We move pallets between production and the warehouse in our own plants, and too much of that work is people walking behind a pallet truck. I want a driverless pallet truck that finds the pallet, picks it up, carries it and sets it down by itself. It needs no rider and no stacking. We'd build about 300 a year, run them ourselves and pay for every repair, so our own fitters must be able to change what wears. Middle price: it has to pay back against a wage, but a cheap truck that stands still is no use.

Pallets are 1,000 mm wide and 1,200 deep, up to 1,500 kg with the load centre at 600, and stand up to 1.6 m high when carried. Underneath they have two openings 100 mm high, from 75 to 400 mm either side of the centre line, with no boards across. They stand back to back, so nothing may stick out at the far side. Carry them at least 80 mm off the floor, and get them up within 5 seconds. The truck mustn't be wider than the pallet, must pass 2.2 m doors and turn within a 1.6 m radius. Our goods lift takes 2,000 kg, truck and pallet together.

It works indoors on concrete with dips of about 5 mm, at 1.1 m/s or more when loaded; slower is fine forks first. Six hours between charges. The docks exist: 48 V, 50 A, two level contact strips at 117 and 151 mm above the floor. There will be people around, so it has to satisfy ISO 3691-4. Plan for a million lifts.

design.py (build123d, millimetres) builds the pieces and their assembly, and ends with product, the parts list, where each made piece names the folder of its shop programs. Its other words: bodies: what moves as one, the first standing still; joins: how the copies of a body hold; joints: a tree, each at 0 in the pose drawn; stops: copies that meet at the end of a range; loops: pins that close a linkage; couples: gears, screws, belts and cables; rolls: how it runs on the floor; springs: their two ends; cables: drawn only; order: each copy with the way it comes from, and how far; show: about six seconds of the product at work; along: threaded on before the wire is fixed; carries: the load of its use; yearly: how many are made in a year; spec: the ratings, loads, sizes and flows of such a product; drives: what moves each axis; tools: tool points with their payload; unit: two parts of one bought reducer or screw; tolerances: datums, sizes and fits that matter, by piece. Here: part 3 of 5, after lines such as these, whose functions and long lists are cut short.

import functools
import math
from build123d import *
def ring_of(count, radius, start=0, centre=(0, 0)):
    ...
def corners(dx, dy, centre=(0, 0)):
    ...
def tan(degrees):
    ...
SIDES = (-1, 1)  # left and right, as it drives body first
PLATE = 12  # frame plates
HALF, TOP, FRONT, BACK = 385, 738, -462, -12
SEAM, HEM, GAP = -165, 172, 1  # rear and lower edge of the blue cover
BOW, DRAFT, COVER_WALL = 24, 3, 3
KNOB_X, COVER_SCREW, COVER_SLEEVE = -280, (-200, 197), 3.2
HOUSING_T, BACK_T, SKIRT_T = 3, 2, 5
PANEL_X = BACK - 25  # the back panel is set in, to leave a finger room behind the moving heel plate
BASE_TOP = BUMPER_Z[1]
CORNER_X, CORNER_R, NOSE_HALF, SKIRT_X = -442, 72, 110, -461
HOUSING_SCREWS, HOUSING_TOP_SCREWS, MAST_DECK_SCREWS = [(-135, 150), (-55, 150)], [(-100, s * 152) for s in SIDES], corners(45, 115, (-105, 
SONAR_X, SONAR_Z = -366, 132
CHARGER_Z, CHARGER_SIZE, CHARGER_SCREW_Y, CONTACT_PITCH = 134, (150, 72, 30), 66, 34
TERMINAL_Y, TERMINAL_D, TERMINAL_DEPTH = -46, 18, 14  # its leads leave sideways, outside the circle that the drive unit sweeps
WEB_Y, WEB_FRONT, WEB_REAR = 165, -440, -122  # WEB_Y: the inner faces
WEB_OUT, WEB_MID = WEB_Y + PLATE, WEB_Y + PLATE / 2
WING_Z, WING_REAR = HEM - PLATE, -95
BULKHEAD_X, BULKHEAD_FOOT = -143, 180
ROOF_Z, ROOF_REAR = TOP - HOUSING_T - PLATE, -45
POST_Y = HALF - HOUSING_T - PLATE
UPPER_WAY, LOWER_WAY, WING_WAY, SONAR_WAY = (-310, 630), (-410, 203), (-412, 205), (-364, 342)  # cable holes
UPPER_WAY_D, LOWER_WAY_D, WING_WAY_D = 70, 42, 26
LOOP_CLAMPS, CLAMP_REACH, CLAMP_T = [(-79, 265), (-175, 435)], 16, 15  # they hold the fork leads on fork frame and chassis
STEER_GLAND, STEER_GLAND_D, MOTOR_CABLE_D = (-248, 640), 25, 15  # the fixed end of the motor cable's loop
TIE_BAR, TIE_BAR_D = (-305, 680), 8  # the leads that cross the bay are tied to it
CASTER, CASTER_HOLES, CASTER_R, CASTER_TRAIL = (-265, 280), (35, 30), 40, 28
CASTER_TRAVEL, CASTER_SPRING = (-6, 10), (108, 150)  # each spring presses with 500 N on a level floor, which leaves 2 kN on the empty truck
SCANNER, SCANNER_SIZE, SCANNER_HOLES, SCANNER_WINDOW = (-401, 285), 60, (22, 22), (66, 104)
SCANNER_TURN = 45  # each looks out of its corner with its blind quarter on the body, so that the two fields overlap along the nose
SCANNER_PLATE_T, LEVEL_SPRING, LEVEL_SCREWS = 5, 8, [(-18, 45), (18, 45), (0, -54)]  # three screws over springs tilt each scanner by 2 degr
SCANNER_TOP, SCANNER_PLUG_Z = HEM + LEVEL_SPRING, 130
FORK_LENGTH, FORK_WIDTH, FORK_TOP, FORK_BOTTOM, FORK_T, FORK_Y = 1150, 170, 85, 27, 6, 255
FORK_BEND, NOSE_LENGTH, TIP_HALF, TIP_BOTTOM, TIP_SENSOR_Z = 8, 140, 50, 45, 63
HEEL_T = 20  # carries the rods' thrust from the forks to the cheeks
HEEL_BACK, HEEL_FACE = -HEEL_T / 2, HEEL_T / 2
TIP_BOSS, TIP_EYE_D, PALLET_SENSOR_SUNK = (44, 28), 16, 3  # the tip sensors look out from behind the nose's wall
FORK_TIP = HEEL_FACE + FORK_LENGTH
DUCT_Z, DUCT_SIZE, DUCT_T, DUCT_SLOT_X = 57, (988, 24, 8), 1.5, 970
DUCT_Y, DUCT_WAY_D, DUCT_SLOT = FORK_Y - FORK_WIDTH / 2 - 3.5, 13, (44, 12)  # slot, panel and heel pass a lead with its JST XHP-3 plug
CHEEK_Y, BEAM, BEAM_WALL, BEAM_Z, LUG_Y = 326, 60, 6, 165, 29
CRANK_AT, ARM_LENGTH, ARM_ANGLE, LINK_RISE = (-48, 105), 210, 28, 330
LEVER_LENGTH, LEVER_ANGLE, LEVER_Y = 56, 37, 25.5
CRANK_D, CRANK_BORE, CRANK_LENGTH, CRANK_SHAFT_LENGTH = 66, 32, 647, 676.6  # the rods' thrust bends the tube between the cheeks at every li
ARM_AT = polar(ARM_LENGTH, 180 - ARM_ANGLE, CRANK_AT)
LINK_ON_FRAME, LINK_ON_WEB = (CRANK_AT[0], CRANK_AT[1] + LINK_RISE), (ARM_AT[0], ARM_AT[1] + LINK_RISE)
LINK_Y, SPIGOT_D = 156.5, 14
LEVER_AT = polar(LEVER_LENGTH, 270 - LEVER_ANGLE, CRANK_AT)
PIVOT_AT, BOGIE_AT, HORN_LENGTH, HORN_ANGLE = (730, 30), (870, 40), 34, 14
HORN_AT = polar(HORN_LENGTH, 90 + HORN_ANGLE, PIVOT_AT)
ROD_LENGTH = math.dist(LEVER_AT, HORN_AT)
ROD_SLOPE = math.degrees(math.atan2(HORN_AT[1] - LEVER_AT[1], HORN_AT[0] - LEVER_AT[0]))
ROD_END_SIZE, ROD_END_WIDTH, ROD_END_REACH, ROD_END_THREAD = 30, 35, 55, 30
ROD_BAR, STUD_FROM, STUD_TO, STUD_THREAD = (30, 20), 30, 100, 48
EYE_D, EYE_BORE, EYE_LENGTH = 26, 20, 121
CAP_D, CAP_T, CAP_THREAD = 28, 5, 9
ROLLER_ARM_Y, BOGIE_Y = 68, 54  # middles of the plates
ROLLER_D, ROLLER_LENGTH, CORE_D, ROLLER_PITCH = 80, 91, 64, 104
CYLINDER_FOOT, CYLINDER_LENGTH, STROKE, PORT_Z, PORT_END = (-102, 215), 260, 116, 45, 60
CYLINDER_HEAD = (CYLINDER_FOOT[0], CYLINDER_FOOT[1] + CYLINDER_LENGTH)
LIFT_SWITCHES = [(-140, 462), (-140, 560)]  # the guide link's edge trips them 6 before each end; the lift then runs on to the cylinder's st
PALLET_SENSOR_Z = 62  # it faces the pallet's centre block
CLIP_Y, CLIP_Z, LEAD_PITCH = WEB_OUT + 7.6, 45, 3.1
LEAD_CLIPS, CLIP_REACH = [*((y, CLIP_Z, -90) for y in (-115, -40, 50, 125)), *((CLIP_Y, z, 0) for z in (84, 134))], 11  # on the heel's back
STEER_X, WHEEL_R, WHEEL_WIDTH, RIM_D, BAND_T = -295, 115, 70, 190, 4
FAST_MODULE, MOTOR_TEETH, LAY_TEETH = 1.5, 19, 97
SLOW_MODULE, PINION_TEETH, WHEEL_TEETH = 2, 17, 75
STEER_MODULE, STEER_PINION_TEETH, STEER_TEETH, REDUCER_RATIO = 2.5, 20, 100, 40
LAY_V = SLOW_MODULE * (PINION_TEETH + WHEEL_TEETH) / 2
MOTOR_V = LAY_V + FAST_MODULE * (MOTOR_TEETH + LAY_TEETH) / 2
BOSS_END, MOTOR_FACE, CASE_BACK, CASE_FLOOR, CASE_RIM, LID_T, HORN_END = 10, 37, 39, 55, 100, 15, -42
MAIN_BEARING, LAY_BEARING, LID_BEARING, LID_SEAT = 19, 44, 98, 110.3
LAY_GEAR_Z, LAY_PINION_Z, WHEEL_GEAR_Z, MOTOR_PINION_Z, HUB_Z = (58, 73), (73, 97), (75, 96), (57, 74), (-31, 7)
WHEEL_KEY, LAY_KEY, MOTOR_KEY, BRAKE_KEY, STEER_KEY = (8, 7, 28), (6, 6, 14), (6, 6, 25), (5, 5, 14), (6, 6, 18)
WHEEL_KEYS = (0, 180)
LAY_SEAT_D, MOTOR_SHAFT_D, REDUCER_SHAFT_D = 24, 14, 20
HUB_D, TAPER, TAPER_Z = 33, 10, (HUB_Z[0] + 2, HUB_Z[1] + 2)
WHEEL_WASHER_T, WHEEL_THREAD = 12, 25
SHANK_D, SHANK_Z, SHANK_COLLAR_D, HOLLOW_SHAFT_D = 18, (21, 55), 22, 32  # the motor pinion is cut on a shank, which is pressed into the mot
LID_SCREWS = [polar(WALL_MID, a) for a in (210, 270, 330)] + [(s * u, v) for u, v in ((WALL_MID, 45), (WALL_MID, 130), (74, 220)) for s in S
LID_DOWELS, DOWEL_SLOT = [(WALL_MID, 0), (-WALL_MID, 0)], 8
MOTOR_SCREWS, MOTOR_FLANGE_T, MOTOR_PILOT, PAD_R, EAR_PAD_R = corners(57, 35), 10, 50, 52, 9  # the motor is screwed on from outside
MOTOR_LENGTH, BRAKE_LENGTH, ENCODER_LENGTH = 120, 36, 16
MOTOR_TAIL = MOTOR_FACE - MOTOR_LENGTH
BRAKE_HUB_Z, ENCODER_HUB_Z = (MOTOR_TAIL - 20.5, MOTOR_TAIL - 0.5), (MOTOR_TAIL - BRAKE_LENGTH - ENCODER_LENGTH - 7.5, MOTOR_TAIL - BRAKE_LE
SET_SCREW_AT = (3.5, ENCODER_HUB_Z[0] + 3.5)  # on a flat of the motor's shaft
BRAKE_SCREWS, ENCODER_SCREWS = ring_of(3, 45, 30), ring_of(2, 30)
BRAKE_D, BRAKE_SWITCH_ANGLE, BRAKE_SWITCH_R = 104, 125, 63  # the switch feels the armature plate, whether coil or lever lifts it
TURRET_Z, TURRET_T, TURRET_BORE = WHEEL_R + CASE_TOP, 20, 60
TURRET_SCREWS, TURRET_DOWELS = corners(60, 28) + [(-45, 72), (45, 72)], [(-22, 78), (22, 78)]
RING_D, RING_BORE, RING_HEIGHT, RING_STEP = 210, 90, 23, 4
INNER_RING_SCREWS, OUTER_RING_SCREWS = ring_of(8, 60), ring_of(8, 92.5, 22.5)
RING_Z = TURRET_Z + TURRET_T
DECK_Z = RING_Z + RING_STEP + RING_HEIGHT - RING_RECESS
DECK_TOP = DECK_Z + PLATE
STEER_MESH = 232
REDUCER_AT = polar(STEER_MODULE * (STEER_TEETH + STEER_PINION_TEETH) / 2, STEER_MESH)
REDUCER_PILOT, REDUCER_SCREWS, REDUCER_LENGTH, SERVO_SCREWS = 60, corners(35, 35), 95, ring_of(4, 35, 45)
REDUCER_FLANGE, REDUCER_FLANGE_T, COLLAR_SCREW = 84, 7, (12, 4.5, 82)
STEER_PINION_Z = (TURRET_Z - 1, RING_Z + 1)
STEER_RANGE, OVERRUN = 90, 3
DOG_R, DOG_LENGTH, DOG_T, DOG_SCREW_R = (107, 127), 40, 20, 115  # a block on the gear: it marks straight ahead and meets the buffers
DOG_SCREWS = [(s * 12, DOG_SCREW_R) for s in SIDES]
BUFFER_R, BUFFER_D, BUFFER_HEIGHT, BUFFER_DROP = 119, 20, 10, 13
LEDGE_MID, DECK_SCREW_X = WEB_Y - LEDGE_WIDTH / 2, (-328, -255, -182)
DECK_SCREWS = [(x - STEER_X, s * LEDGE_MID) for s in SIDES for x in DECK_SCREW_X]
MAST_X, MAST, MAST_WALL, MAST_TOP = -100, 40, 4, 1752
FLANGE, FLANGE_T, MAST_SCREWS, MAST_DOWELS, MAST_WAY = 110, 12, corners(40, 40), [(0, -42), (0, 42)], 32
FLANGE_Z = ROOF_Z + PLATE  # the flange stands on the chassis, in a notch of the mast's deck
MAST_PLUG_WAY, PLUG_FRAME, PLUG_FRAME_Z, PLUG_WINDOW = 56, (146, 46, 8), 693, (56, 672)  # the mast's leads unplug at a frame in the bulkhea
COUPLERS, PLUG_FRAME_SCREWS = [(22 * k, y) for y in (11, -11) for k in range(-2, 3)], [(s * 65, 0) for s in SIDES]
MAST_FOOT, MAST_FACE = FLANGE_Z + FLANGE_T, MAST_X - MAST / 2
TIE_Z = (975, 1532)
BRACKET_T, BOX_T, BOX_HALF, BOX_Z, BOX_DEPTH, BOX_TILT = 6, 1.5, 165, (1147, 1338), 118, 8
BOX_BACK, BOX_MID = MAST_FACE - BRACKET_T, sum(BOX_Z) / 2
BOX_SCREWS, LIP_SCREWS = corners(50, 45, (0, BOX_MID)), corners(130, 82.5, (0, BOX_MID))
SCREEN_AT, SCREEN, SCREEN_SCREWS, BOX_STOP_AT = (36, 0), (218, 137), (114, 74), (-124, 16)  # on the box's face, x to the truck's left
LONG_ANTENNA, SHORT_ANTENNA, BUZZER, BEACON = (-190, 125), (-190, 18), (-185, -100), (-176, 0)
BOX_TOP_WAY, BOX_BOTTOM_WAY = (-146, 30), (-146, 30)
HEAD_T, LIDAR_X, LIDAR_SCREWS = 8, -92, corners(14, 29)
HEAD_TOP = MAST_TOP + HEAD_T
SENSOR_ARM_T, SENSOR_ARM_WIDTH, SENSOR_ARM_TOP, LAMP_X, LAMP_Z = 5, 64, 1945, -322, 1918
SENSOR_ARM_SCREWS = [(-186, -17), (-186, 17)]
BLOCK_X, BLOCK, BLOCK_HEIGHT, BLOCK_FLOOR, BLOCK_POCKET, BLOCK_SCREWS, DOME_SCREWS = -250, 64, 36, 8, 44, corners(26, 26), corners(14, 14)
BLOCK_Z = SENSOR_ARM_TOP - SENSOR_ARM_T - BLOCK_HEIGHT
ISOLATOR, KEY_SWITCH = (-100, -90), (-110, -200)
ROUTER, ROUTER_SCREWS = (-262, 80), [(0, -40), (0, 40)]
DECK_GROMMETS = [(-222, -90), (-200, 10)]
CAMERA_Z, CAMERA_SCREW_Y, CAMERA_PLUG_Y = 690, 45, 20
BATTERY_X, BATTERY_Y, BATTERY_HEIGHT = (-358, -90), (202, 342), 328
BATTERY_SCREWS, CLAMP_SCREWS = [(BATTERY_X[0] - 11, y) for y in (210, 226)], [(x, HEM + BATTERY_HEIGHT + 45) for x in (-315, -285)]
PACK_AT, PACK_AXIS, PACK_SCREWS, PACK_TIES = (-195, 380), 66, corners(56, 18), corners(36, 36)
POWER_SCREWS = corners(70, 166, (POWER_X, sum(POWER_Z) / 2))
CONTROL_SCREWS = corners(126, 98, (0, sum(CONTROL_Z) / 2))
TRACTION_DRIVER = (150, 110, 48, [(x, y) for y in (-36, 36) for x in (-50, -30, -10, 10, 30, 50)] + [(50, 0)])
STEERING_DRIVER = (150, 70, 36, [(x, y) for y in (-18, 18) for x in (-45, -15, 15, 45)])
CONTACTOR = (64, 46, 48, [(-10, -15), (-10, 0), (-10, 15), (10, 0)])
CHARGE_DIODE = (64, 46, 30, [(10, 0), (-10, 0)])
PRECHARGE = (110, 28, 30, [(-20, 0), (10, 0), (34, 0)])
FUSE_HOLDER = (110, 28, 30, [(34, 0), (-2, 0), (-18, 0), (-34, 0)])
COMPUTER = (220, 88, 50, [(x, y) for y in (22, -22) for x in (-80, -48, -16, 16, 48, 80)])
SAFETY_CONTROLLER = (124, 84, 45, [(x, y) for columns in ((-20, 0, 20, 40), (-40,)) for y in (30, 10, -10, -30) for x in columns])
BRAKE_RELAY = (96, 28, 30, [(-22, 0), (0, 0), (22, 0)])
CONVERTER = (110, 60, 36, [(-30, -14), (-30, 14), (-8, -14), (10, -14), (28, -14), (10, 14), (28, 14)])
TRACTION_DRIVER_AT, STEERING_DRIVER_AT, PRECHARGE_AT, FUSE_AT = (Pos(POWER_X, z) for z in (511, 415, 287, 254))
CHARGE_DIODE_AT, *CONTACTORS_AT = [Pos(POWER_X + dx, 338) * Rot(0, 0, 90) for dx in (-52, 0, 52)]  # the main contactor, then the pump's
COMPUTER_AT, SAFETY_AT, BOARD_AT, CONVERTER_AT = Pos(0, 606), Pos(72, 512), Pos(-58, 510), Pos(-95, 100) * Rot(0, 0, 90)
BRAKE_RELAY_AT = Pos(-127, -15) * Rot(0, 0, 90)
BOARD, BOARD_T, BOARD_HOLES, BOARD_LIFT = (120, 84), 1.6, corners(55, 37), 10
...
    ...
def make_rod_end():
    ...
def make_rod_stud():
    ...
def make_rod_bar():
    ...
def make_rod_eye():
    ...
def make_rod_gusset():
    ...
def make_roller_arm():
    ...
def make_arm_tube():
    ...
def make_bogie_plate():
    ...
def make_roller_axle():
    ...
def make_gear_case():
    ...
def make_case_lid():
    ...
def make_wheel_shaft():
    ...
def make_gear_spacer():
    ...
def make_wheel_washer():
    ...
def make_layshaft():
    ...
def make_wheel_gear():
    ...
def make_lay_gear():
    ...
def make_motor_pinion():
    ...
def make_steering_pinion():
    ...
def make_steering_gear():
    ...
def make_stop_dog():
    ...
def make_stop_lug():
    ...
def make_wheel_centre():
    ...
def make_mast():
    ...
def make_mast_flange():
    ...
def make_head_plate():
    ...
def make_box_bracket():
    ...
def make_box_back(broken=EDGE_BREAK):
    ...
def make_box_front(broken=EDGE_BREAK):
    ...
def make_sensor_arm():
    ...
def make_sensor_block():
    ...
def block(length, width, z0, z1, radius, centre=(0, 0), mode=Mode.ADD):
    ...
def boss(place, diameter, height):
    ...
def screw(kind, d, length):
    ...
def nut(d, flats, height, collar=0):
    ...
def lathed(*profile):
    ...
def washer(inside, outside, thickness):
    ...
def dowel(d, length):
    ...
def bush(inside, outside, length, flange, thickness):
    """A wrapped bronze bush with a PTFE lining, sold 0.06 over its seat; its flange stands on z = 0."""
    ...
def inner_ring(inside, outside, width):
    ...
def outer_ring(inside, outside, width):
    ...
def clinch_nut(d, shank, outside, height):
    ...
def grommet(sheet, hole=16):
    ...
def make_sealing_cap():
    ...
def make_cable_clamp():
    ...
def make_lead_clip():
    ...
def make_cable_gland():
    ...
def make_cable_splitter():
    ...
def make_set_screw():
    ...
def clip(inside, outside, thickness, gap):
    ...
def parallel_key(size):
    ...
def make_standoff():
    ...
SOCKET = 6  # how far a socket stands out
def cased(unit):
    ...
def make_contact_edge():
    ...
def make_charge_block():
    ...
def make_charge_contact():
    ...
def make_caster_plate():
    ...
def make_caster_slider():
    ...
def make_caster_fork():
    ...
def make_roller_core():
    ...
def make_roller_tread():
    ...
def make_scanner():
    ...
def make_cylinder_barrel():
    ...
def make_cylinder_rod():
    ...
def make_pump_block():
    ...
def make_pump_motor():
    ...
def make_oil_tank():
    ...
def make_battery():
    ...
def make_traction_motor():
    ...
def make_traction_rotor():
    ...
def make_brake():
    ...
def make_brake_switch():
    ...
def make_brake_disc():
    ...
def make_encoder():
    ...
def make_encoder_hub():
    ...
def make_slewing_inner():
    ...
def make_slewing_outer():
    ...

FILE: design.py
def make_reducer_housing():
    pilot = REDUCER_PILOT / 2 - 0.02
    with BuildPart() as housing:
        block(REDUCER_FLANGE, REDUCER_FLANGE, 0, REDUCER_FLANGE_T, 7)
        post(40, 0, REDUCER_FLANGE_T, mode=Mode.SUBTRACT)
        turn([(12.55, -3), (pilot, -3), (pilot, 0), (40, 0), (40, REDUCER_LENGTH), (25, REDUCER_LENGTH), (25, REDUCER_LENGTH - 4), (19, REDUCER_LENGTH - 4),
              (19, 70), (12.05, 70), (12.05, 62), (29, 62), (29, 20), (12.55, 20)])
        post(CLEAR[6], 0, REDUCER_FLANGE_T, REDUCER_SCREWS, Mode.SUBTRACT)
        post(4, REDUCER_LENGTH - 11, REDUCER_LENGTH, SERVO_SCREWS, Mode.SUBTRACT)
        bore([on(COLLAR_SCREW, (0, -1, 0))], 9, 40)  # the key reaches the collar's screw through it
    return housing.part


def make_reducer_input():
    with BuildPart() as shaft:
        turn([(0, 50.5), (20, 50.5), (20, 61.9), (12, 61.9), (12, 71), (18, 71), (18, 90), (7, 90), (7, 68), (0, 68)])
        with Locations((0, 0, 74)):  # a slit collar grips the servo's shaft
            Box(20, 1.5, 20, align=(Align.MIN, Align.CENTER, Align.MIN), mode=Mode.SUBTRACT)
            Box(20, 40, 1, align=(Align.MIN, Align.MIN, Align.MIN), mode=Mode.SUBTRACT)
        bore([on(COLLAR_SCREW, (0, 1, 0))], 4, 20)
        bore([on(COLLAR_SCREW, (0, 1, 0))], CLEAR[4], COLLAR_SCREW[1])
        bore([on(COLLAR_SCREW, (0, -1, 0))], 7.6, 20)
    return shaft.part


def make_reducer_output():
    low, high = (z - DECK_TOP for z in STEER_PINION_Z)
    with BuildPart() as shaft:
        turn(stepped([(REDUCER_SHAFT_D, low, high), (25, high, 20.1), (56, 20.1, 50)]))
        cut_shaft_keyway(REDUCER_SHAFT_D, STEER_KEY, (low, high))
        post(8, low, low + 17, mode=Mode.SUBTRACT)
    return shaft.part


def make_servo():
    with BuildPart() as servo:
        block(62, 62, 0, 7, 6)
        turn([(7.05, -3), (24.98, -3), (24.98, 0), (30, 0), (30, 120, 4), (0, 120), (0, 80), (20, 80), (20, 20), (7.05, 20)])
        post(14.1, 0, 7, mode=Mode.SUBTRACT)
        for z in (70, 102):  # power and encoder
            boss(on((26, 0, z), (1, 0, 0)), 14, 12)
        post(CLEAR[4], 0, 7, SERVO_SCREWS, Mode.SUBTRACT)
    return servo.part


def make_router():
    with BuildPart() as router:
        block(50, 104, 0, 46, 6)
        fillet(router.edges().group_by(Axis.Z)[-1], 3)
        post(12, 46, 46 + SOCKET, [(0, 20)])
        post(4, 0, 9, ROUTER_SCREWS, Mode.SUBTRACT)
    return router.part


def make_plug_frame():
    length, width, thickness = PLUG_FRAME
    with BuildPart() as frame:
        block(length, width, 0, thickness, 4)
        post(15, -SOCKET, thickness + SOCKET, COUPLERS)
        post(CLEAR[4], 0, thickness, PLUG_FRAME_SCREWS, Mode.SUBTRACT)
    return frame.part


def make_pallet_camera():
    with BuildPart() as camera:
        block(104, 26, 0, 20, 8)
        block(72, 16, 19, 20, 7.9, mode=Mode.SUBTRACT)
        post(10, -SOCKET, 0, [(CAMERA_PLUG_Y, 0)])
        post(4, 0, 9, [(s * CAMERA_SCREW_Y, 0) for s in SIDES], Mode.SUBTRACT)
    return camera.part


def make_display():
    with BuildPart() as display:
        block(240, 160, -BOX_T - 22, -BOX_T, 4)
        block(SCREEN[0] - 2, SCREEN[1] - 2, -BOX_T, -0.3, 2)
        post(14, -BOX_T - 22 - SOCKET, -BOX_T - 22)
        post(4, -BOX_T - 9, -BOX_T, corners(*SCREEN_SCREWS), Mode.SUBTRACT)
    return display.part


def make_lidar_foot():
    with BuildPart() as foot:
        turn([(0, 0), (38, 0), (38, 16), (26, 24), (0, 24)])
        post(4, 0, 10, LIDAR_SCREWS, Mode.SUBTRACT)
    return foot.part


def make_obstacle_lidar():
    with BuildPart() as base:
        block(72, 72, -34, 0, 10)
        boss(on((-36, 0, -17), (-1, 0, 0)), 11, SOCKET)
        post(4, -10, 0, DOME_SCREWS, Mode.SUBTRACT)
    return base.part


def make_cable_strap():
    with BuildPart() as strap:
        block(MAST + 9 + 3, MAST + 3, -11, 11, 9.5, (-4.5, 0))
        block(MAST + 9, MAST, -11, 11, 8, (-4.5, 0), Mode.SUBTRACT)
    return strap.part


def make_star_knob():
    with BuildPart() as knob:
        turn([(0, -16), (3, -16), (3, 0), (8, 0), (8, 7), (16, 9), (16, 16, 3), (0, 16)])
        post(9, 6, 17, ring_of(6, 18), Mode.SUBTRACT)
    return knob.part


def panel_part(thread, depth, *head, socket=0):
    """A round fitting that goes through a panel at z = 0, with a socket of that diameter behind it."""
    tail = [(0, -depth - SOCKET), (socket / 2, -depth - SOCKET), (socket / 2, -depth)] if socket else [(0, -depth)]
    return lathed(*tail, (thread / 2, -depth), (thread / 2, 0), *head)


def thread(male, d, start, end, pitch=None):
    return {"male": male, "d": d, "pitch": pitch or COARSE[d], "from": list(start), "to": list(end)}


def tapped(d, points, z0, z1):
    return [thread(False, d, (x, y, z0), (x, y, z1)) for x, y in points]


def stud(d, pitch, z0, z1):
    return [thread(True, d, (0, 0, z0), (0, 0, z1), pitch)]


# Where things lie

FORKS = [s * FORK_Y for s in SIDES]
BOTH = [(y, s) for y in FORKS for s in SIDES]  # each side of each fork
ROLLERS = [(BOGIE_AT[0] + s * ROLLER_PITCH / 2, y, BOGIE_AT[1]) for y, s in BOTH]
RODS = [Pos(LEVER_AT[0], y, LEVER_AT[1]) * Rot(0, -ROD_SLOPE, 0) for y in FORKS]
PIVOTS = [(p, s) for s in SIDES for p in (ARM_AT, LINK_ON_WEB, LINK_ON_FRAME)]
CASTERS = [Pos(CASTER[0], s * CASTER[1], 0) for s in SIDES]
SCANNER_PLATES = [Pos(SCANNER[0], s * SCANNER[1], 0) * Rot(0, 0, 90 - 90 * s) for s in SIDES]
SCANNERS = [place * Rot(0, 0, s * SCANNER_TURN) for place, s in zip(SCANNER_PLATES, SIDES)]
CYLINDER = Pos(CYLINDER_FOOT[0], 0, CYLINDER_FOOT[1])
PACK = Pos(PACK_AT[0], -WEB_OUT, PACK_AT[1])
CHARGER = Plane(origin=(SKIRT_X, 0, CHARGER_Z), x_dir=(0, -1, 0), z_dir=(-1, 0, 0)).location
TURRET = Pos(STEER_X, 0, TURRET_Z)
RING = Pos(STEER_X, 0, RING_Z)
WHEEL_SHAFT_AT = GEARBOX * Rot(0, 0, -90)
LAY_TURN = meshing(-90, WHEEL_TEETH, 90, PINION_TEETH)
LAYSHAFT_AT = GEARBOX * Pos(0, LAY_V) * Rot(0, 0, LAY_TURN)
MOTOR_AT = GEARBOX * Pos(0, MOTOR_V)
ROTOR_AT = MOTOR_AT * Rot(0, 0, meshing(LAY_TURN, LAY_TEETH, 90, MOTOR_TEETH))
BRAKE_AT = MOTOR_AT * Pos(0, 0, MOTOR_TAIL) * Rot(0, 180, 0)
ENCODER_AT, BRAKE_SWITCH_AT = BRAKE_AT * Pos(0, 0, BRAKE_LENGTH), BRAKE_AT * Rot(0, 0, BRAKE_SWITCH_ANGLE)
REDUCER = DECK_FACE * Pos(*REDUCER_AT)
PINION_AT = Pos(STEER_X + REDUCER_AT[0], REDUCER_AT[1], 0) * Rot(0, 0, meshing(0, STEER_TEETH, STEER_MESH, STEER_PINION_TEETH))
BUFFERS = [Pos(STEER_X, 0, DECK_Z - BUFFER_DROP) * Rot(0, 0, s * (STEER_RANGE + OVERRUN)) * Plane((-s * (DOG_LENGTH / 2 + BUFFER_HEIGHT), BUFFER_R, 0), (0, s, 0), (s, 0, 0)).location for s in SIDES]
SERVO = REDUCER * Pos(0, 0, REDUCER_LENGTH)
SWITCH_LENGTH, PLUG_LENGTH = 50, 28  # each M12 sensor has an M8 socket, IEC 61076-2-104
SWITCHES = [(on((STEER_X, DOG_SCREW_R, DECK_Z - 3)), 3 + PLATE), *((across(p, 0.5 - WEB_Y, -1), 0.5 + PLATE) for p in LIFT_SWITCHES)]  # each is screwed in to a gap of 2 and locked

PALLET_SENSOR = (on((HEEL_FACE - PALLET_SENSOR_SUNK, 0, PALLET_SENSOR_Z), (-1, 0, 0)), HEEL_T - PALLET_SENSOR_SUNK)
TIP_SENSORS = [(on((FORK_TIP - FORK_T, y, TIP_SENSOR_Z), (-1, 0, 0)), PLATE) for y in FORKS]
SENSORS = [*SWITCHES, PALLET_SENSOR, *TIP_SENSORS]
GLAND_AT = across(STEER_GLAND, -WEB_OUT, -1)
PLUG_FRAME_AT = Plane(origin=(BULKHEAD_X, 0, PLUG_FRAME_Z), x_dir=(0, -1, 0), z_dir=(-1, 0, 0)).location
CAMERA = Plane(origin=(PANEL_X, 0, CAMERA_Z), x_dir=(0, 1, 0), z_dir=(1, 0, 0)).location
BOX_STOP = BOX_FACE * Pos(*BOX_STOP_AT)
DISPLAY = BOX_FACE * Pos(*SCREEN_AT)
ISOLATOR_AT, KEY_SWITCH_AT, ROUTER_AT = (Pos(*p, TOP) for p in (ISOLATOR, KEY_SWITCH, ROUTER))
LONG_ANTENNA_AT, SHORT_ANTENNA_AT, BUZZER_AT = (on((*p, BOX_Z[0]), (0, 0, -1)) for p in (LONG_ANTENNA, SHORT_ANTENNA, BUZZER))
BEACON_AT, LAMP_AT = Pos(*BEACON, BOX_Z[1]), on((LAMP_X, 0, LAMP_Z), (-1, 0, 0))
LIDAR_AT, BLOCK_AT = Pos(LIDAR_X, 0, HEAD_TOP), Pos(BLOCK_X, 0, BLOCK_Z)
BOARD_FACE = CONTROL_FACE * BOARD_AT * Pos(0, 0, BOARD_LIFT)
CLIPS = [across_x(HEEL_BACK) * Pos(y, z) * Rot(0, 0, way) * Rot(180, 0, 0) for y, z, way in LEAD_CLIPS]
SHAFT_CAPS = [across(PIVOT_AT, y - s * FORK_WIDTH / 2, -s) for y, s in zip(FORKS, SIDES)]
LEVEL_SPOTS = [p for place in SCANNER_PLATES for p in spread(place, LEVEL_SCREWS, HEM)]


def behind(place, sheet):
    """The back of a panel, for a fitting's nut."""
    return place * Pos(0, 0, -sheet) * Rot(180, 0, 0)


def side_plate(point, y, angle=0.0):
    return Pos(point[0], 0, point[1]) * upright(y) * Rot(0, 0, angle)


def each(shape, places):
    return [place * shape for place in places]


if __name__ == "__main__":
    bush_20, long_bush_20, bush_18 = bush(20, 23, 11.5, 30, 1.5), bush(20, 23, 16.5, 30, 1.5), bush(18, 20, 17, 26, 1)
    circlip, circlip_18 = clip(19, 25, 1.2, 3), clip(17, 22, 1.2, 3)
    sensor = lathed((0, 0), (6, 0), (6, SWITCH_LENGTH), (4, SWITCH_LENGTH), (4, SWITCH_LENGTH + SOCKET), (0, SWITCH_LENGTH + SOCKET))
    sensor_plug = lathed((4, 0), (5, 0), (5, 10), (4.5, 10), (4.5, 20), (2.5, PLUG_LENGTH), (0, PLUG_LENGTH), (0, SOCKET + 1), (4, SOCKET + 1))
    thin_nut, panel_nut = nut(12, 18, 6), nut(22, 27, 4)
    mushroom = lathed((0, 10), (8, 10), (8, 15), (17, 15), (17, 27, 7), (0, 27))
    roller_ends = [across((x, z), y + s * (ROLLER_LENGTH / 2 - 14), s) for x, y, z in ROLLERS for s in SIDES]
    assembly = Compound(children=[
        Pos(0, 0, BASE_TOP - PLATE) * make_base_plate(),  # Base plate-1
        *each(make_web(), [upright(s * WEB_MID) for s in SIDES]),  # Web
        Pos(STEER_X, 0, DECK_Z) * make_deck(),  # Deck-1
        *each(make_deck_ledge(), [Pos(0, s * LEDGE_MID, DECK_TOP) for s in SIDES]),  # Deck ledge
        *each(screw("cap", 10, 25), spread(DECK_FACE, DECK_SCREWS, PLATE)),  # Deck screw
        across(TIE_BAR) * make_tie_bar(),  # Tie bar-1
        across_x(BULKHEAD_X) * make_bulkhead(),  # Bulkhead-1
        Pos(0, 0, WING_Z) * make_left_wing(),  # Left wing-1
        Pos(0, 0, WING_Z) * make_right_wing(),  # Right wing-1
        Pos(0, 0, ROOF_Z) * make_top_plate(),  # Top plate-1
        *each(make_cylinder_lug(), [upright(s * (LUG_Y + PLATE / 2)) for s in SIDES]),  # Cylinder lug
        *each(make_side_post(), [upright(s * (POST_Y + PLATE / 2)) for s in SIDES]),  # Side post
        *each(make_cover_lug(), [place * Pos(0, 0, -COVER_WALL - PLATE) for place in COVER_SCREWS]),  # Cover lug
        Pos() * make_skirt(),  # Skirt-1
        Pos() * make_bumper_rail(),  # Bumper rail-1
        Pos() * make_contact_edge(),  # Contact edge-1
        CHARGER * make_charge_block(),  # Charge block-1
        *each(make_charge_contact(), spread(CHARGER, CONTACTS)),  # Charge contact
        *each(screw("cap", 5, 20), spread(CHARGER, [(s * CHARGER_SCREW_Y, 0) for s in SIDES], 15)),  # Charge block screw
        *each(panel_part(18, 14, (11, 0), (11, 2), (9, 3), (0, 3), socket=8), SONARS),  # Ultrasonic sensor
        *each(make_scanner(), SCANNERS),  # Safety scanner
        *each(lathed((0, SCANNER_WINDOW[0]), (25, SCANNER_WINDOW[0], 5), (27, SCANNER_WINDOW[1]), (0, SCANNER_WINDOW[1])), SCANNERS),  # Scanner window
        *each(make_scanner_plate(), [place * Pos(0, 0, SCANNER_TOP) for place in SCANNER_PLATES]),  # Scanner plate
        *each(screw("cap", 5, 12), [p for place in SCANNERS for p in spread(place, corners(*SCANNER_HOLES), SCANNER_TOP + SCANNER_PLATE_T)]),  # Scanner screw
        *each(washer(5.5, 12, LEVEL_SPRING), LEVEL_SPOTS),  # Levelling pad
        *each(screw("cap", 5, 25), [place * Pos(0, 0, LEVEL_SPRING + SCANNER_PLATE_T) for place in LEVEL_SPOTS]),  # Levelling screw with thread lock
        *each(make_caster_plate(), CASTERS),  # Caster plate
        *each(make_caster_slider(), CASTERS),  # Caster slider
        *each(washer(44, 56, CASTER_SPRING[1] - CASTER_SPRING[0]), [place * Pos(0, 0, CASTER_SPRING[0]) for place in CASTERS]),  # Caster spring
        *each(make_caster_fork(), CASTERS),  # Caster fork
        *each(lathed((6.05, -18), (CASTER_R, -18, 4), (CASTER_R, 18, 4), (6.05, 18)), [place * across((CASTER_TRAIL, CASTER_R)) for place in CASTERS]),  # Caster wheel
        *each(screw("sunk", 8, 20), [p for place in CASTERS for p in spread(place, corners(*CASTER_HOLES), HEM)]),  # Caster screw

        Pos() * make_cover(),  # Cover-1
        *each(make_star_knob(), KNOBS),  # Cover knob
        *each(screw("button", 6, 12), [place * Pos(0, 0, COVER_SLEEVE - COVER_WALL) for place in COVER_SCREWS]),  # Cover screw
        *each(washer(6.4, 7.9, COVER_SLEEVE), [place * Pos(0, 0, -COVER_WALL) for place in COVER_SCREWS]),  # Cover sleeve
        Pos() * make_housing(),  # Housing-1
        across_x(PANEL_X - BACK_T) * make_back_panel(),  # Back panel-1
        *each(screw("button", 6, 12), [across(p, s * HALF, s) for s in SIDES for p in HOUSING_SCREWS] + spread(Pos(), HOUSING_TOP_SCREWS, TOP)),  # Housing screw
        Pos() * make_mast_deck(),  # Mast deck-1
        *each(screw("button", 6, 12), spread(Pos(), MAST_DECK_SCREWS, TOP)),  # Mast deck screw
        PLUG_FRAME_AT * make_plug_frame(),  # Mast plug frame-1
        *each(screw("cap", 4, 16), spread(PLUG_FRAME_AT, PLUG_FRAME_SCREWS, PLUG_FRAME[2])),  # Plug frame screw
        *each(panel_part(22, 38, (24, 0), (24, 4), (15, 10), (0, 10), socket=12), SIDE_STOPS),  # Emergency stop
        *each(mushroom, [*SIDE_STOPS, BOX_STOP]),  # Stop button
        ISOLATOR_AT * lathed((0, -52), (25, -52), (25, -HOUSING_T), (11, -HOUSING_T), (11, 8), (3, 8), (3, 20), (0, 20)),  # Isolator-1
        ISOLATOR_AT * lathed((0, 20), (2.98, 20), (2.98, 8), (6, 8), (6, 14), (10.5, 16), (10.5, 34, 4), (0, 34)),  # Isolator knob-1
        KEY_SWITCH_AT * panel_part(22, 34, (15, 0), (15, 10), (12, 14), (4, 14), (4, 22), (11, 26), (11, 40, 5), (0, 40), socket=12),  # Key switch-1
        *each(panel_nut, [*(behind(p, HOUSING_T) for p in (*SIDE_STOPS, KEY_SWITCH_AT)), ISOLATOR_AT, behind(BOX_STOP, BOX_T), behind(BUZZER_AT, BOX_T)]),  # Panel nut
        ROUTER_AT * make_router(),  # Radio router-1
        *each(screw("cap", 4, 10), spread(ROUTER_AT, ROUTER_SCREWS, -HOUSING_T, True)),  # Router screw
        *each(grommet(HOUSING_T), [Pos(*p, TOP) for p in DECK_GROMMETS]),  # Deck grommet
        *each(grommet(PLATE, UPPER_WAY_D), [across(UPPER_WAY, s * WEB_OUT, s) for s in SIDES]),  # Web grommet
        across(LOWER_WAY, -WEB_OUT, -1) * grommet(PLATE, LOWER_WAY_D),  # Charge lead grommet-1
        *each(grommet(PLATE, WING_WAY_D), [Pos(WING_WAY[0], s * WING_WAY[1], HEM) for s in SIDES]),  # Wing grommet
        *each(make_cable_clamp(), [across(p, WEB_OUT) for p in LOOP_CLAMPS]),  # Cable clamp
        *each(screw("cap", 4, 20), [across(p, WEB_OUT) * Pos(CLAMP_REACH, 0, CLAMP_T) for p in LOOP_CLAMPS]),  # Clamp screw
        *each(make_lead_clip(), CLIPS),  # Lead clip
        *each(screw("button", 4, 12), [place * Pos(CLIP_REACH, 0, 5) for place in CLIPS]),  # Clip screw
        GLAND_AT * make_cable_gland(),  # Motor cable gland-1
        GLAND_AT * make_cable_splitter(),  # Motor cable splitter-1
        TURRET * washer(MOTOR_CABLE_D + 0.2, TURRET_BORE + 0.6, TURRET_T + 4),  # Motor cable grip-1
        CAMERA * make_pallet_camera(),  # Pallet camera-1
        *each(screw("button", 4, 8), spread(CAMERA, [(s * CAMERA_SCREW_Y, 0) for s in SIDES], -BACK_T, True)),  # Camera screw

        GEARBOX * make_gear_case(),  # Gear case-1
        GEARBOX * make_case_lid(),  # Case lid-1
        *each(screw("sunk", 6, 25), spread(GEARBOX, LID_SCREWS, CASE_RIM + LID_T)),  # Lid screw
        *each(dowel(6, 20), spread(GEARBOX, LID_DOWELS, CASE_RIM - 10)),  # Lid dowel
        GEARBOX * Pos(0, 0, BOSS_END + 0.5) * lathed((17.45, 0), (31, 0), (31, 7), (28, 7), (28, 2), (20, 2), (20, 6), (17.45, 6)),  # Shaft seal-1
        GEARBOX * Pos(0, LAY_V, CASE_BACK) * make_sealing_cap(),  # Sealing cap-1
        GEARBOX * Pos(0, 0, MAIN_BEARING) * outer_ring(35, 72, 17),  # Main bearing outer-1
        GEARBOX * Pos(0, 0, MAIN_BEARING) * inner_ring(35, 72, 17),  # Main bearing inner-1
        GEARBOX * Pos(0, 0, LID_BEARING) * outer_ring(25, 47, 12),  # Lid bearing outer-1
        GEARBOX * Pos(0, 0, LID_BEARING) * inner_ring(25, 47, 12),  # Lid bearing inner-1
        *each(outer_ring(20, 42, 12), [GEARBOX * Pos(0, LAY_V, z) for z in (LAY_BEARING, LID_BEARING)]),  # Lay bearing outer
        *each(inner_ring(20, 42, 12), [GEARBOX * Pos(0, LAY_V, z) for z in (LAY_BEARING, LID_BEARING)]),  # Lay bearing inner
        WHEEL_SHAFT_AT * make_wheel_shaft(),  # Wheel shaft-1
        WHEEL_SHAFT_AT * make_wheel_gear(),  # Wheel gear-1
        WHEEL_SHAFT_AT * make_gear_spacer(),  # Gear spacer-1
        *each(parallel_key(WHEEL_KEY), [WHEEL_SHAFT_AT * Rot(0, 0, angle) * key_seat(HUB_D, WHEEL_KEY, TAPER_Z).location for angle in WHEEL_KEYS]),  # Wheel key
        WHEEL_SHAFT_AT * make_wheel_centre(),  # Wheel centre-1
        WHEEL_SHAFT_AT * Pos(0, 0, -WHEEL_WIDTH / 2) * washer(RIM_D - 0.2, RIM_D + 2 * BAND_T, WHEEL_WIDTH),  # Tyre band-1
        WHEEL_SHAFT_AT * lathed((RIM_D / 2 + BAND_T, -WHEEL_WIDTH / 2), (WHEEL_R, 2 - WHEEL_WIDTH / 2, 5), (WHEEL_R, WHEEL_WIDTH / 2 - 2, 5), (RIM_D / 2 + BAND_T, WHEEL_WIDTH / 2)),  # Drive tyre-1
        behind(GEARBOX, -HUB_Z[0]) * make_wheel_washer(),  # Wheel washer-1
        behind(GEARBOX, WHEEL_WASHER_T - HUB_Z[0]) * screw("cap", 12, 35),  # Wheel screw with thread lock-1
        LAYSHAFT_AT * make_layshaft(),  # Layshaft-1
        LAYSHAFT_AT * make_lay_gear(),  # Lay gear-1
        LAYSHAFT_AT * key_seat(LAY_SEAT_D, LAY_KEY, (LAY_GEAR_Z[0] - 2, LAY_GEAR_Z[1])).location * parallel_key(LAY_KEY),  # Lay key-1
        MOTOR_AT * make_traction_motor(),  # Traction motor-1
        ROTOR_AT * make_traction_rotor(),  # Traction rotor-1
        ROTOR_AT * make_motor_pinion(),  # Motor pinion-1
        ROTOR_AT * key_seat(SHANK_D, MOTOR_KEY, SHANK_Z).location * parallel_key(MOTOR_KEY),  # Motor key-1
        *each(screw("cap", 6, 25), spread(MOTOR_AT, MOTOR_SCREWS, MOTOR_FACE - MOTOR_FLANGE_T, True)),  # Motor screw
        BRAKE_AT * make_brake(),  # Brake-1
        BRAKE_SWITCH_AT * make_brake_switch(),  # Brake switch-1
        ROTOR_AT * make_brake_disc(),  # Brake disc-1
        ROTOR_AT * key_seat(MOTOR_SHAFT_D, BRAKE_KEY, BRAKE_HUB_Z).location * parallel_key(BRAKE_KEY),  # Brake key-1
        *each(screw("cap", 6, 45), spread(BRAKE_AT, BRAKE_SCREWS, BRAKE_LENGTH)),  # Brake screw
        ENCODER_AT * make_encoder(),  # Motor encoder-1
        ROTOR_AT * make_encoder_hub(),  # Encoder hub-1
        ROTOR_AT * on((SET_SCREW_AT[0] + 4, 0, SET_SCREW_AT[1]), (1, 0, 0)) * make_set_screw(),  # Hub set screw-1
        *each(screw("cap", 4, 10), spread(ENCODER_AT, ENCODER_SCREWS, 4)),  # Encoder screw
        TURRET * make_steering_gear(),  # Steering gear-1
        *each(screw("sunk", 10, 35), spread(TURRET, TURRET_SCREWS, TURRET_T)),  # Turret screw
        *each(dowel(8, 24), spread(TURRET, TURRET_DOWELS, -10)),  # Turret dowel
        RING * make_stop_dog(),  # Stop dog-1
        *each(screw("sunk", 6, 30), spread(RING, DOG_SCREWS, DOG_T)),  # Dog screw
        RING * make_slewing_inner(),  # Slewing ring inner-1
        RING * make_slewing_outer(),  # Slewing ring outer-1
        *each(screw("cap", 8, 40), spread(RING, INNER_RING_SCREWS, RING_HEIGHT)),  # Inner ring screw
        *each(screw("cap", 8, 30), spread(DECK_FACE, OUTER_RING_SCREWS)),  # Outer ring screw
        *each(make_stop_lug(), BUFFERS),  # Stop lug
        *each(panel_part(6, 10, (BUFFER_D / 2, 0), (BUFFER_D / 2, BUFFER_HEIGHT, 2), (0, BUFFER_HEIGHT)), BUFFERS),  # Stop buffer
        REDUCER * make_reducer_housing(),  # Reducer housing-1
        PINION_AT * Pos(0, 0, DECK_TOP) * make_reducer_output(),  # Reducer output-1
        REDUCER * make_reducer_input(),  # Reducer input-1
        REDUCER * on(COLLAR_SCREW, (0, 1, 0)) * screw("cap", 4, 12),  # Collar screw-1
        *each(screw("cap", 6, 16), spread(REDUCER, REDUCER_SCREWS, REDUCER_FLANGE_T)),  # Reducer screw
        PINION_AT * make_steering_pinion(),  # Steering pinion-1
        PINION_AT * key_seat(REDUCER_SHAFT_D, STEER_KEY, STEER_PINION_Z).location * parallel_key(STEER_KEY),  # Steering key-1
        behind(PINION_AT, -STEER_PINION_Z[0]) * washer(8.4, 24, 2),  # Pinion washer-1
        behind(PINION_AT, 2 - STEER_PINION_Z[0]) * screw("cap", 8, 16),  # Pinion screw with thread lock-1
        SERVO * make_servo(),  # Steering servo-1
        SERVO * lathed(*stepped([(14, -25, 20.1), (39, 20.1, 79.9)])),  # Steering rotor-1
        *each(screw("cap", 4, 16), spread(SERVO, SERVO_SCREWS, 7)),  # Servo screw

        across_x(HEEL_BACK) * make_heel_plate(),  # Heel plate-1
        Pos(0, -FORK_Y, 0) * make_left_fork(),  # Left fork-1
        Pos(0, FORK_Y, 0) * make_right_fork(),  # Right fork-1
        *each(make_fork_nose(), [Pos(0, y, 0) for y in FORKS]),  # Fork nose
        *each(make_tip_boss(), [across_x(FORK_TIP - FORK_T - PLATE) * Pos(y, TIP_SENSOR_Z) for y in FORKS]),  # Tip boss
        *each(make_root_doubler(), [upright(y + s * (FORK_GRIP - PLATE / 2)) for y, s in BOTH]),  # Root doubler
        *each(make_wiring_panel(), [Pos(HEEL_FACE, s * (FORK_Y - FORK_WIDTH / 2), DUCT_Z) * Rot(90 * s, 0, 0) for s in SIDES]),  # Wiring panel
        *each(make_panel_ramp(), [Pos(HEEL_FACE + DUCT_SIZE[0], s * (FORK_Y - FORK_WIDTH / 2), DUCT_Z) * Rot(90 * s, 0, 0) for s in SIDES]),  # Panel ramp
        *each(make_cheek(), [upright(s * (CHEEK_Y + PLATE / 2)) for s in SIDES]),  # Cheek
        across((HEEL_BACK - BEAM / 2, BEAM_Z + BEAM / 2), -CHEEK_Y) * make_cross_beam(),  # Cross beam-1
        *each(make_cylinder_rib(), [upright(s * (LUG_Y + PLATE / 2)) for s in SIDES]),  # Cylinder rib
        *each(make_link_rib(), [upright(s * WEB_MID) for s in SIDES]),  # Link rib
        *each(sensor, [place for place, wall in SWITCHES]),  # Proximity switch
        PALLET_SENSOR[0] * sensor,  # Pallet sensor-1
        *each(sensor, [place for place, wall in TIP_SENSORS]),  # Tip sensor
        *each(thin_nut, [place * Pos(0, 0, wall) * Rot(0, 0, 30) for place, wall in SENSORS]),  # Sensor nut
        *each(sensor_plug, [place * Pos(0, 0, SWITCH_LENGTH) for place, wall in SENSORS]),  # Sensor plug
        across(CRANK_AT) * make_crank_tube(),  # Crank tube-1
        across(CRANK_AT) * make_crank_shaft(),  # Crank shaft-1
        *each(make_end_washer(), [across(CRANK_AT, s * CRANK_SHAFT_LENGTH / 2, s) for s in SIDES]),  # End washer
        *each(screw("cap", 10, 25), [across(CRANK_AT, s * (CRANK_SHAFT_LENGTH / 2 + 6), s) for s in SIDES]),  # End screw with thread lock
        *each(bush(30, 34, 26, 42, 2), [across(CRANK_AT, s * CRANK_LENGTH / 2, s) for s in SIDES]),  # Crank bush
        *each(make_lift_arm(), [side_plate(CRANK_AT, s * LINK_Y, -ARM_ANGLE) for s in SIDES]),  # Lift arm
        *each(make_crank_lever(), [side_plate(CRANK_AT, y + s * LEVER_Y, 90 - LEVER_ANGLE) for y, s in BOTH]),  # Crank lever
        *each(make_guide_link(), [side_plate(LINK_ON_FRAME, s * LINK_Y, -ARM_ANGLE) for s in SIDES]),  # Guide link
        *each(bush_20, [across(p, s * (LINK_Y + PLATE / 2), s) for p, s in PIVOTS]),  # Link bush
        *each(make_pivot_pin(), [across(p, s * WEB_Y, s) for p, s in PIVOTS]),  # Pivot pin
        *each(washer(13, 24, 2.5), [across(p, s * WEB_OUT, s) for p, s in PIVOTS]),  # Pivot washer
        *each(nut(12, 18, 10.8, 3.6), [across(p, s * (WEB_OUT + 2.5), s) for p, s in PIVOTS]),  # Pivot nut
        *each(make_rod_end(), [rod * Rot(90, 0, 0) for rod in RODS]),  # Rod end
        *each(nut(20, 30, 10), [rod * Pos(ROD_END_REACH, 0, 0) * Rot(0, 90, 0) * Rot(0, 0, 30) for rod in RODS]),  # Rod nut
        *each(make_rod_stud(), [rod * Rot(0, 90, 0) for rod in RODS]),  # Rod stud
        *each(make_rod_bar(), RODS),  # Rod bar
        *each(make_rod_eye(), [across(HORN_AT, y) for y in FORKS]),  # Rod eye
        *each(make_rod_gusset(), [rod * Pos(ROD_LENGTH - EYE_D / 2, s * ROD_BAR[0] / 2, 0) * Rot(90 - 90 * s, 0, 0) for rod in RODS for s in SIDES]),  # Rod gusset
        *each(long_bush_20, [across(LEVER_AT, y + s * ROD_END_WIDTH / 2, s) for y, s in BOTH]),  # Rod end bush
        *each(bush_18, [across(HORN_AT, y + s * EYE_LENGTH / 2, s) for y, s in BOTH]),  # Rod eye bush
        *each(make_crank_pin(), [across(LEVER_AT, y) for y in FORKS]),  # Crank pin
        *each(circlip, [across(LEVER_AT, y + s * (CRANK_GRIP + 0.05), s) for y, s in BOTH]),  # Crank pin clip
        *each(make_rod_pin(), [across(HORN_AT, y) for y in FORKS]),  # Rod pin
        *each(circlip_18, [across(HORN_AT, y + s * (ROLLER_ARM_GRIP + 0.05), s) for y, s in BOTH]),  # Rod pin clip
        *each(make_roller_arm(), [upright(y + s * ROLLER_ARM_Y) for y, s in BOTH]),  # Roller arm
        *each(make_arm_tube(), [across(PIVOT_AT, y) for y in FORKS]),  # Arm tube
        *each(long_bush_20, [across(PIVOT_AT, y + s * (ROLLER_ARM_Y + PLATE / 2), s) for y, s in BOTH]),  # Arm bush
        *each(washer(21, 34, 3), [across(PIVOT_AT, y + s * (ROLLER_ARM_Y + PLATE / 2 + 1.75), s) for y, s in BOTH]),  # Arm shim
        *each(make_arm_shaft(), [across(PIVOT_AT, y, -s) for y, s in zip(FORKS, SIDES)]),  # Arm shaft
        *each(make_shaft_cap(), SHAFT_CAPS),  # Shaft cap
        *each(screw("sunk", 6, 12), [place * Pos(0, 0, CAP_T) for place in SHAFT_CAPS]),  # Cap screw with thread lock
        *each(make_bogie_plate(), [side_plate(BOGIE_AT, y + s * BOGIE_Y) for y, s in BOTH]),  # Bogie plate
        *each(bush_20, [across(BOGIE_AT, y + s * (BOGIE_Y + PLATE / 2), s) for y, s in BOTH]),  # Bogie bush
        *each(make_bogie_pin(), [across(BOGIE_AT, y) for y in FORKS]),  # Bogie pin
        *each(circlip, [across(BOGIE_AT, y + s * (ROLLER_ARM_GRIP + 0.05), s) for y, s in BOTH]),  # Bogie circlip
        *each(make_roller_axle(), [across((x, z), y) for x, y, z in ROLLERS]),  # Roller axle
        *each(washer(3.2, 5, 36), [Pos(x, y + s * BOGIE_Y, z - 18) for x, y, z in ROLLERS for s in SIDES]),  # Spring pin
        *each(make_roller_core(), [across((x, z), y) for x, y, z in ROLLERS]),  # Roller core
        *each(make_roller_tread(), [across((x, z), y) for x, y, z in ROLLERS]),  # Roller tread
        *each(outer_ring(20, 47, 14), roller_ends),  # Roller bearing outer
        *each(inner_ring(20, 47, 14), roller_ends),  # Roller bearing inner
        *each(washer(20.1, 28, 2), [place * Pos(0, 0, 14.2) for place in roller_ends]),  # Roller shim
        CYLINDER * make_cylinder_barrel(),  # Cylinder barrel-1
        CYLINDER * make_cylinder_rod(),  # Cylinder rod-1
        *each(make_cylinder_pin(), [across(p) for p in (CYLINDER_FOOT, CYLINDER_HEAD)]),  # Cylinder pin
        *each(circlip, [across(p, s * (CYLINDER_GRIP + 0.05), s) for p in (CYLINDER_FOOT, CYLINDER_HEAD) for s in SIDES]),  # Cylinder circlip
        PACK * make_pump_block(),  # Pump block-1
        PACK * Pos(0, -PACK_AXIS, 0) * make_pump_motor(),  # Pump motor-1
        PACK * Pos(0, -PACK_AXIS, 0) * Rot(180, 0, 0) * make_oil_tank(),  # Oil tank-1
        *each(screw("cap", 6, 20), [p for s in (1, -1) for p in spread(PACK * Pos(0, -PACK_AXIS, 0), PACK_TIES, s * 36, s < 0)]),  # Pack screw
        *each(screw("cap", 8, 16), [PACK * on((x, -8, z), (0, -1, 0)) for x, z in PACK_SCREWS]),  # Pump screw

        Pos(0, 0, HEM) * make_battery(),  # Battery-1
        Pos() * make_battery_clamp(),  # Battery clamp-1
        *each(screw("cap", 6, 16), [*spread(Pos(), BATTERY_SCREWS, HEM + 6), *(across(p, WEB_OUT + 4) for p in CLAMP_SCREWS)]),  # Battery screw
        POWER_FACE * make_power_plate(),  # Power plate-1
        CONTROL_FACE * make_control_plate(),  # Control plate-1

        *each(screw("cap", 6, 16), spread(POWER_FACE, POWER_SCREWS) + spread(CONTROL_FACE, CONTROL_SCREWS)),  # Plate screw
        POWER_FACE * TRACTION_DRIVER_AT * cased(TRACTION_DRIVER),  # Traction driver-1
        POWER_FACE * STEERING_DRIVER_AT * cased(STEERING_DRIVER),  # Steering driver-1
        POWER_FACE * FUSE_AT * cased(FUSE_HOLDER),  # Main fuse-1
        POWER_FACE * PRECHARGE_AT * cased(PRECHARGE),  # Precharge relay-1
        POWER_FACE * CHARGE_DIODE_AT * cased(CHARGE_DIODE),  # Charge diode-1
        *each(cased(CONTACTOR), [POWER_FACE * at for at in CONTACTORS_AT]),  # Contactor
        CONTROL_FACE * COMPUTER_AT * cased(COMPUTER),  # Computer-1
        CONTROL_FACE * SAFETY_AT * cased(SAFETY_CONTROLLER),  # Safety controller-1
        DECK_FACE * CONVERTER_AT * cased(CONVERTER),  # Converter-1
        DECK_FACE * BRAKE_RELAY_AT * cased(BRAKE_RELAY),  # Brake relay-1
        *each(screw("cap", 4, 8), spread(POWER_FACE, POWER_HOLES, 4)),  # Power unit screw
        *each(screw("cap", 4, 8), spread(CONTROL_FACE, CONTROL_HOLES, 4)),  # Control unit screw
        *each(screw("cap", 4, 10), spread(DECK_FACE, CONVERTER_HOLES, 4)),  # Converter screw
        *each(screw("cap", 4, 10), spread(DECK_FACE, BRAKE_RELAY_HOLES, 4)),  # Relay screw
        BOARD_FACE * make_io_board(),  # IO board-1
        *each(make_standoff(), spread(BOARD_FACE, BOARD_HOLES, -BOARD_LIFT)),  # Board standoff
        *each(screw("cap", 3, 6), spread(BOARD_FACE, BOARD_HOLES, BOARD_T)),  # Board screw

        Pos(MAST_X, 0, MAST_FOOT) * make_mast(),  # Mast-1
        Pos(MAST_X, 0, FLANGE_Z) * make_mast_flange(),  # Mast flange-1
        *each(dowel(8, 20), spread(Pos(MAST_X, 0, FLANGE_Z - 11), MAST_DOWELS)),  # Mast dowel
        *each(screw("cap", 10, 25), spread(Pos(MAST_X, 0, MAST_FOOT), MAST_SCREWS)),  # Mast screw
        Pos(0, 0, MAST_TOP) * make_head_plate(),  # Head plate-1
        across_x(BOX_BACK) * make_box_bracket(),  # Box bracket-1
        *each(make_cable_strap(), [Pos(MAST_X, 0, z) for z in TIE_Z]),  # Cable strap
        Pos() * make_box_back(),  # Box back-1
        Pos() * make_box_front(),  # Box front-1
        *each(screw("button", 6, 8), [on((BOX_BACK - BOX_T, y, z), (-1, 0, 0)) for y, z in BOX_SCREWS]),  # Bracket screw
        *each(clinch_nut(4, 5.4, 7.9, 2), [on((BOX_BACK - 2 * BOX_T, y, z), (-1, 0, 0)) for y, z in LIP_SCREWS]),  # Box nut
        *each(screw("button", 4, 8), [on((BOX_BACK, y, z), (1, 0, 0)) for y, z in LIP_SCREWS]),  # Box screw
        DISPLAY * make_display(),  # Display-1
        *each(screw("button", 4, 8), spread(DISPLAY, corners(*SCREEN_SCREWS))),  # Display screw
        BOX_STOP * panel_part(22, 38, (34, 0), (34, 28), (31, 28), (29, 10), (0, 10)),  # Guarded emergency stop-1
        LONG_ANTENNA_AT * panel_part(12, 12, (15, 0), (15, 30), (9, 44), (0, 44)),  # Antenna base-1
        LONG_ANTENNA_AT * lathed((0, 44), (8, 44), (3.5, 190, 3), (0, 190)),  # Antenna whip-1
        SHORT_ANTENNA_AT * panel_part(12, 12, (8, 0), (8, 10), (4, 16), (2.5, 95, 2), (0, 95)),  # Short antenna-1
        BUZZER_AT * panel_part(22, 30, (14, 0), (14, 5), (12, 7), (0, 7)),  # Buzzer-1
        BEACON_AT * panel_part(12, 12, (11, 0), (11, 10), (18, 14), (18, 34), (15, 36), (15, 56, 10), (0, 56)),  # Signal lamp-1
        LAMP_AT * panel_part(12, 14, (10, 0), (10, 10), (18, 14, 5), (18, 46, 16), (0, 46)),  # Warning lamp-1
        *each(thin_nut, [*(behind(p, BOX_T) for p in (LONG_ANTENNA_AT, SHORT_ANTENNA_AT, BEACON_AT)), behind(LAMP_AT, SENSOR_ARM_T)]),  # Fitting nut
        *each(grommet(BOX_T), [on((*BOX_BOTTOM_WAY, BOX_Z[0]), (0, 0, -1)), Pos(*BOX_TOP_WAY, BOX_Z[1])]),  # Box grommet
        LIDAR_AT * make_lidar_foot(),  # Lidar foot-1
        LIDAR_AT * lathed((0, 24), (40, 24, 22), (40, 98, 22), (0, 98)),  # Navigation lidar-1
        LIDAR_AT * lathed((0, 98), (18, 98), (23, 104), (21, 150, 14), (0, 150)),  # Lidar window-1
        *each(screw("cap", 4, 16), spread(LIDAR_AT, LIDAR_SCREWS, -HEAD_T, True)),  # Lidar screw
        Pos() * make_sensor_arm(),  # Sensor arm-1
        *each(clinch_nut(6, 8.7, 11, 4), spread(Pos(), SENSOR_ARM_SCREWS, HEAD_TOP + SENSOR_ARM_T)),  # Arm nut
        *each(screw("cap", 6, 20), spread(Pos(), SENSOR_ARM_SCREWS, MAST_TOP, True)),  # Arm screw
        BLOCK_AT * make_sensor_block(),  # Sensor block-1
        *each(screw("button", 4, 12), spread(BLOCK_AT, BLOCK_SCREWS, BLOCK_HEIGHT + SENSOR_ARM_T)),  # Block screw
        BLOCK_AT * make_obstacle_lidar(),  # Obstacle lidar-1
        BLOCK_AT * lathed((0, -60), (25, -60), (25, -34), (0, -34)),  # Obstacle lidar neck-1
        BLOCK_AT * lathed((0, -134), (38, -134, 24), (38, -60, 8), (0, -60)),  # Obstacle lidar window-1
        *each(screw("cap", 4, 16), spread(BLOCK_AT, DOME_SCREWS, BLOCK_FLOOR)),  # Obstacle lidar screw
    ])


# Cables: four hang at the mast

def lead(d, colour, *way):
    """A cable through corners (x, y, z) or (x, y, z, radius). "y-270 z630 x" runs to y = -270, to z = 630 and to the next corner's x.
    A list of one name says which body carries the corners that follow."""
    points, body = [], "chassis"
    for k, item in enumerate(way):
        if isinstance(item, list):
            body = item[0]
        elif isinstance(item, str):
            for run in item.split():
                here, axis = list(points[-1][1]), "xyz".index(run[0])
                here[axis] = float(run[1:]) if run[1:] else tuple(way[k + 1])[axis]
                points.append((body, Vector(here), 3.5 * d))
        else:
            points.append((body, Vector(tuple(item)[:3]), (*item, 3.5 * d)[3]))
    legs = [b[1] - a[1] for a, b in zip(points, points[1:])]
    through = [(points[0][0], points[0][1], legs[0])]
    for (body, corner, radius), before, after in zip(points[1:], legs, legs[1:]):
        reach = radius * tan(before.get_angle(after) / 2)
        through += [(body, corner - before.normalized() * reach, before), (body, corner + after.normalized() * reach, after)]
    through.append((points[-1][0], points[-1][1], legs[-1]))
    through = [a for a, b in zip(through, through[1:]) if (a[1] - b[1]).length > 0.5] + through[-1:]
    return {"d": d, "finish": f"{colour} plastic", "through": [[body, [round(v, 2) for v in at], [round(v, 4) for v in along.normalized()]] for body, at, along in through]}


def spot(place, x=0.0, y=0.0, z=0.0):
    return (place * Pos(x, y, z)).position


def sockets(place, unit):
    return [spot(place, x, y, unit[2] + SOCKET) for x, y in unit[3]]


def pin(plug):
    return spot(BOARD_FACE, *BOARD_PLUGS[plug], BOARD_T)


def plug_end(sensor):
    return spot(sensor[0], z=SWITCH_LENGTH + PLUG_LENGTH)


def jumper(colour, start, end, y, d=8):
    """A short arch between two studs of the power plate."""
    return lead(d, colour, start, (start.X, y, start.Z), (end.X, y, end.Z), end)


def to_frame(x, y, k):
    """Out of the mast's foot to the k-th coupler."""
    return (MAST_X + x, y, ROOF_Z + 7), (MAST_X + x, MAST_SIDE[k].Y, MAST_SIDE[k].Z), MAST_SIDE[k]


def down_mast(x, y, z, k):
    """From the box through the mast's side and down inside it."""
    return (BOX_BACK - 8, y, BOX_MID + z), (MAST_X + x, y, BOX_MID + z), *to_frame(x, y, k)


def from_frame(k, end, colour, d):
    """An arch from the k-th coupler to a socket on the control plate."""
    start, x = BAY_SIDE[k], PC[0].X - 4 * d
    return lead(d, colour, start, (x, start.Y, start.Z), (x, end.Y, end.Z), end)


def through_wing(side, x, y):
    return [(WING_WAY[0] + x, side * (WING_WAY[1] + y), z) for z in (SCANNER_PLUG_Z, HEM + 4)]


def from_scanner(k):
    return *(spot(SCANNERS[k], 0, -SCANNER_SIZE / 2 - SOCKET - out, SCANNER_PLUG_Z) for out in (0, 26)), *through_wing(SIDES[k], 3, 5)


def from_sonar(k):
    return spot(SONARS[k], z=-14 - SOCKET), *((SONAR_WAY[0], SIDES[k] * SONAR_WAY[1], z) for z in (SONAR_Z, HEM + 4))


def from_tip(k):
    """From a fork's tip sensor through the fork's wall, the wiring panel and the heel."""
    start, z = plug_end(TIP_SENSORS[k]), DUCT_Z - 2
    return ["fork frame"], start, start - Vector(20, 0, 0), (DUCT_SLOT_X + 30, SIDES[k] * 186, z), (DUCT_SLOT_X - 20, SIDES[k] * DUCT_Y, z)


def lift_loop(k, foot):
    """The k-th fork lead: up the heel's back in its clips, round the cross beam, and free between its two clamps."""
    (x0, z0), (x1, z1), y = *LOOP_CLAMPS, CLIP_Y + LEAD_PITCH * (k - 1)
    return (ON_HEEL, y, foot), (ON_HEEL, y, BEAM_Z - 6), (x0, y, BEAM_Z - 6), (x0, y, z0 + 35, 50), ["chassis"], (x1, y, z1 - 35, 50), (x1, y, z1 + 15)


def from_terminal(k, turn_y):
    """From a terminal of the charge block along the skirt, and out of the drive unit's bay."""
    x, z, way = SKIRT_X + 10, CHARGER_Z + CONTACTS[k][1], (LOWER_WAY[0] - 7, LOWER_WAY[1] + SIDES[k] * 7)
    return (x, TERMINAL_Y - TERMINAL_D / 2, z), (x + 2, turn_y, z), (way[0], turn_y - 28, way[1]), (way[0], -WEB_OUT - 8, way[1])


BATTERY_PLUS, BATTERY_BUS, BATTERY_MINUS = ((BATTERY_X[1] - 45 + x, BATTERY_Y[0] + 50, HEM + BATTERY_HEIGHT + 14) for x in (16, 0, -16))
TRACTION, STEERING, FUSE = sockets(POWER_FACE * TRACTION_DRIVER_AT, TRACTION_DRIVER), sockets(POWER_FACE * STEERING_DRIVER_AT, STEERING_DRIVER), sockets(POWER_FACE * FUSE_AT, FUSE_HOLDER)
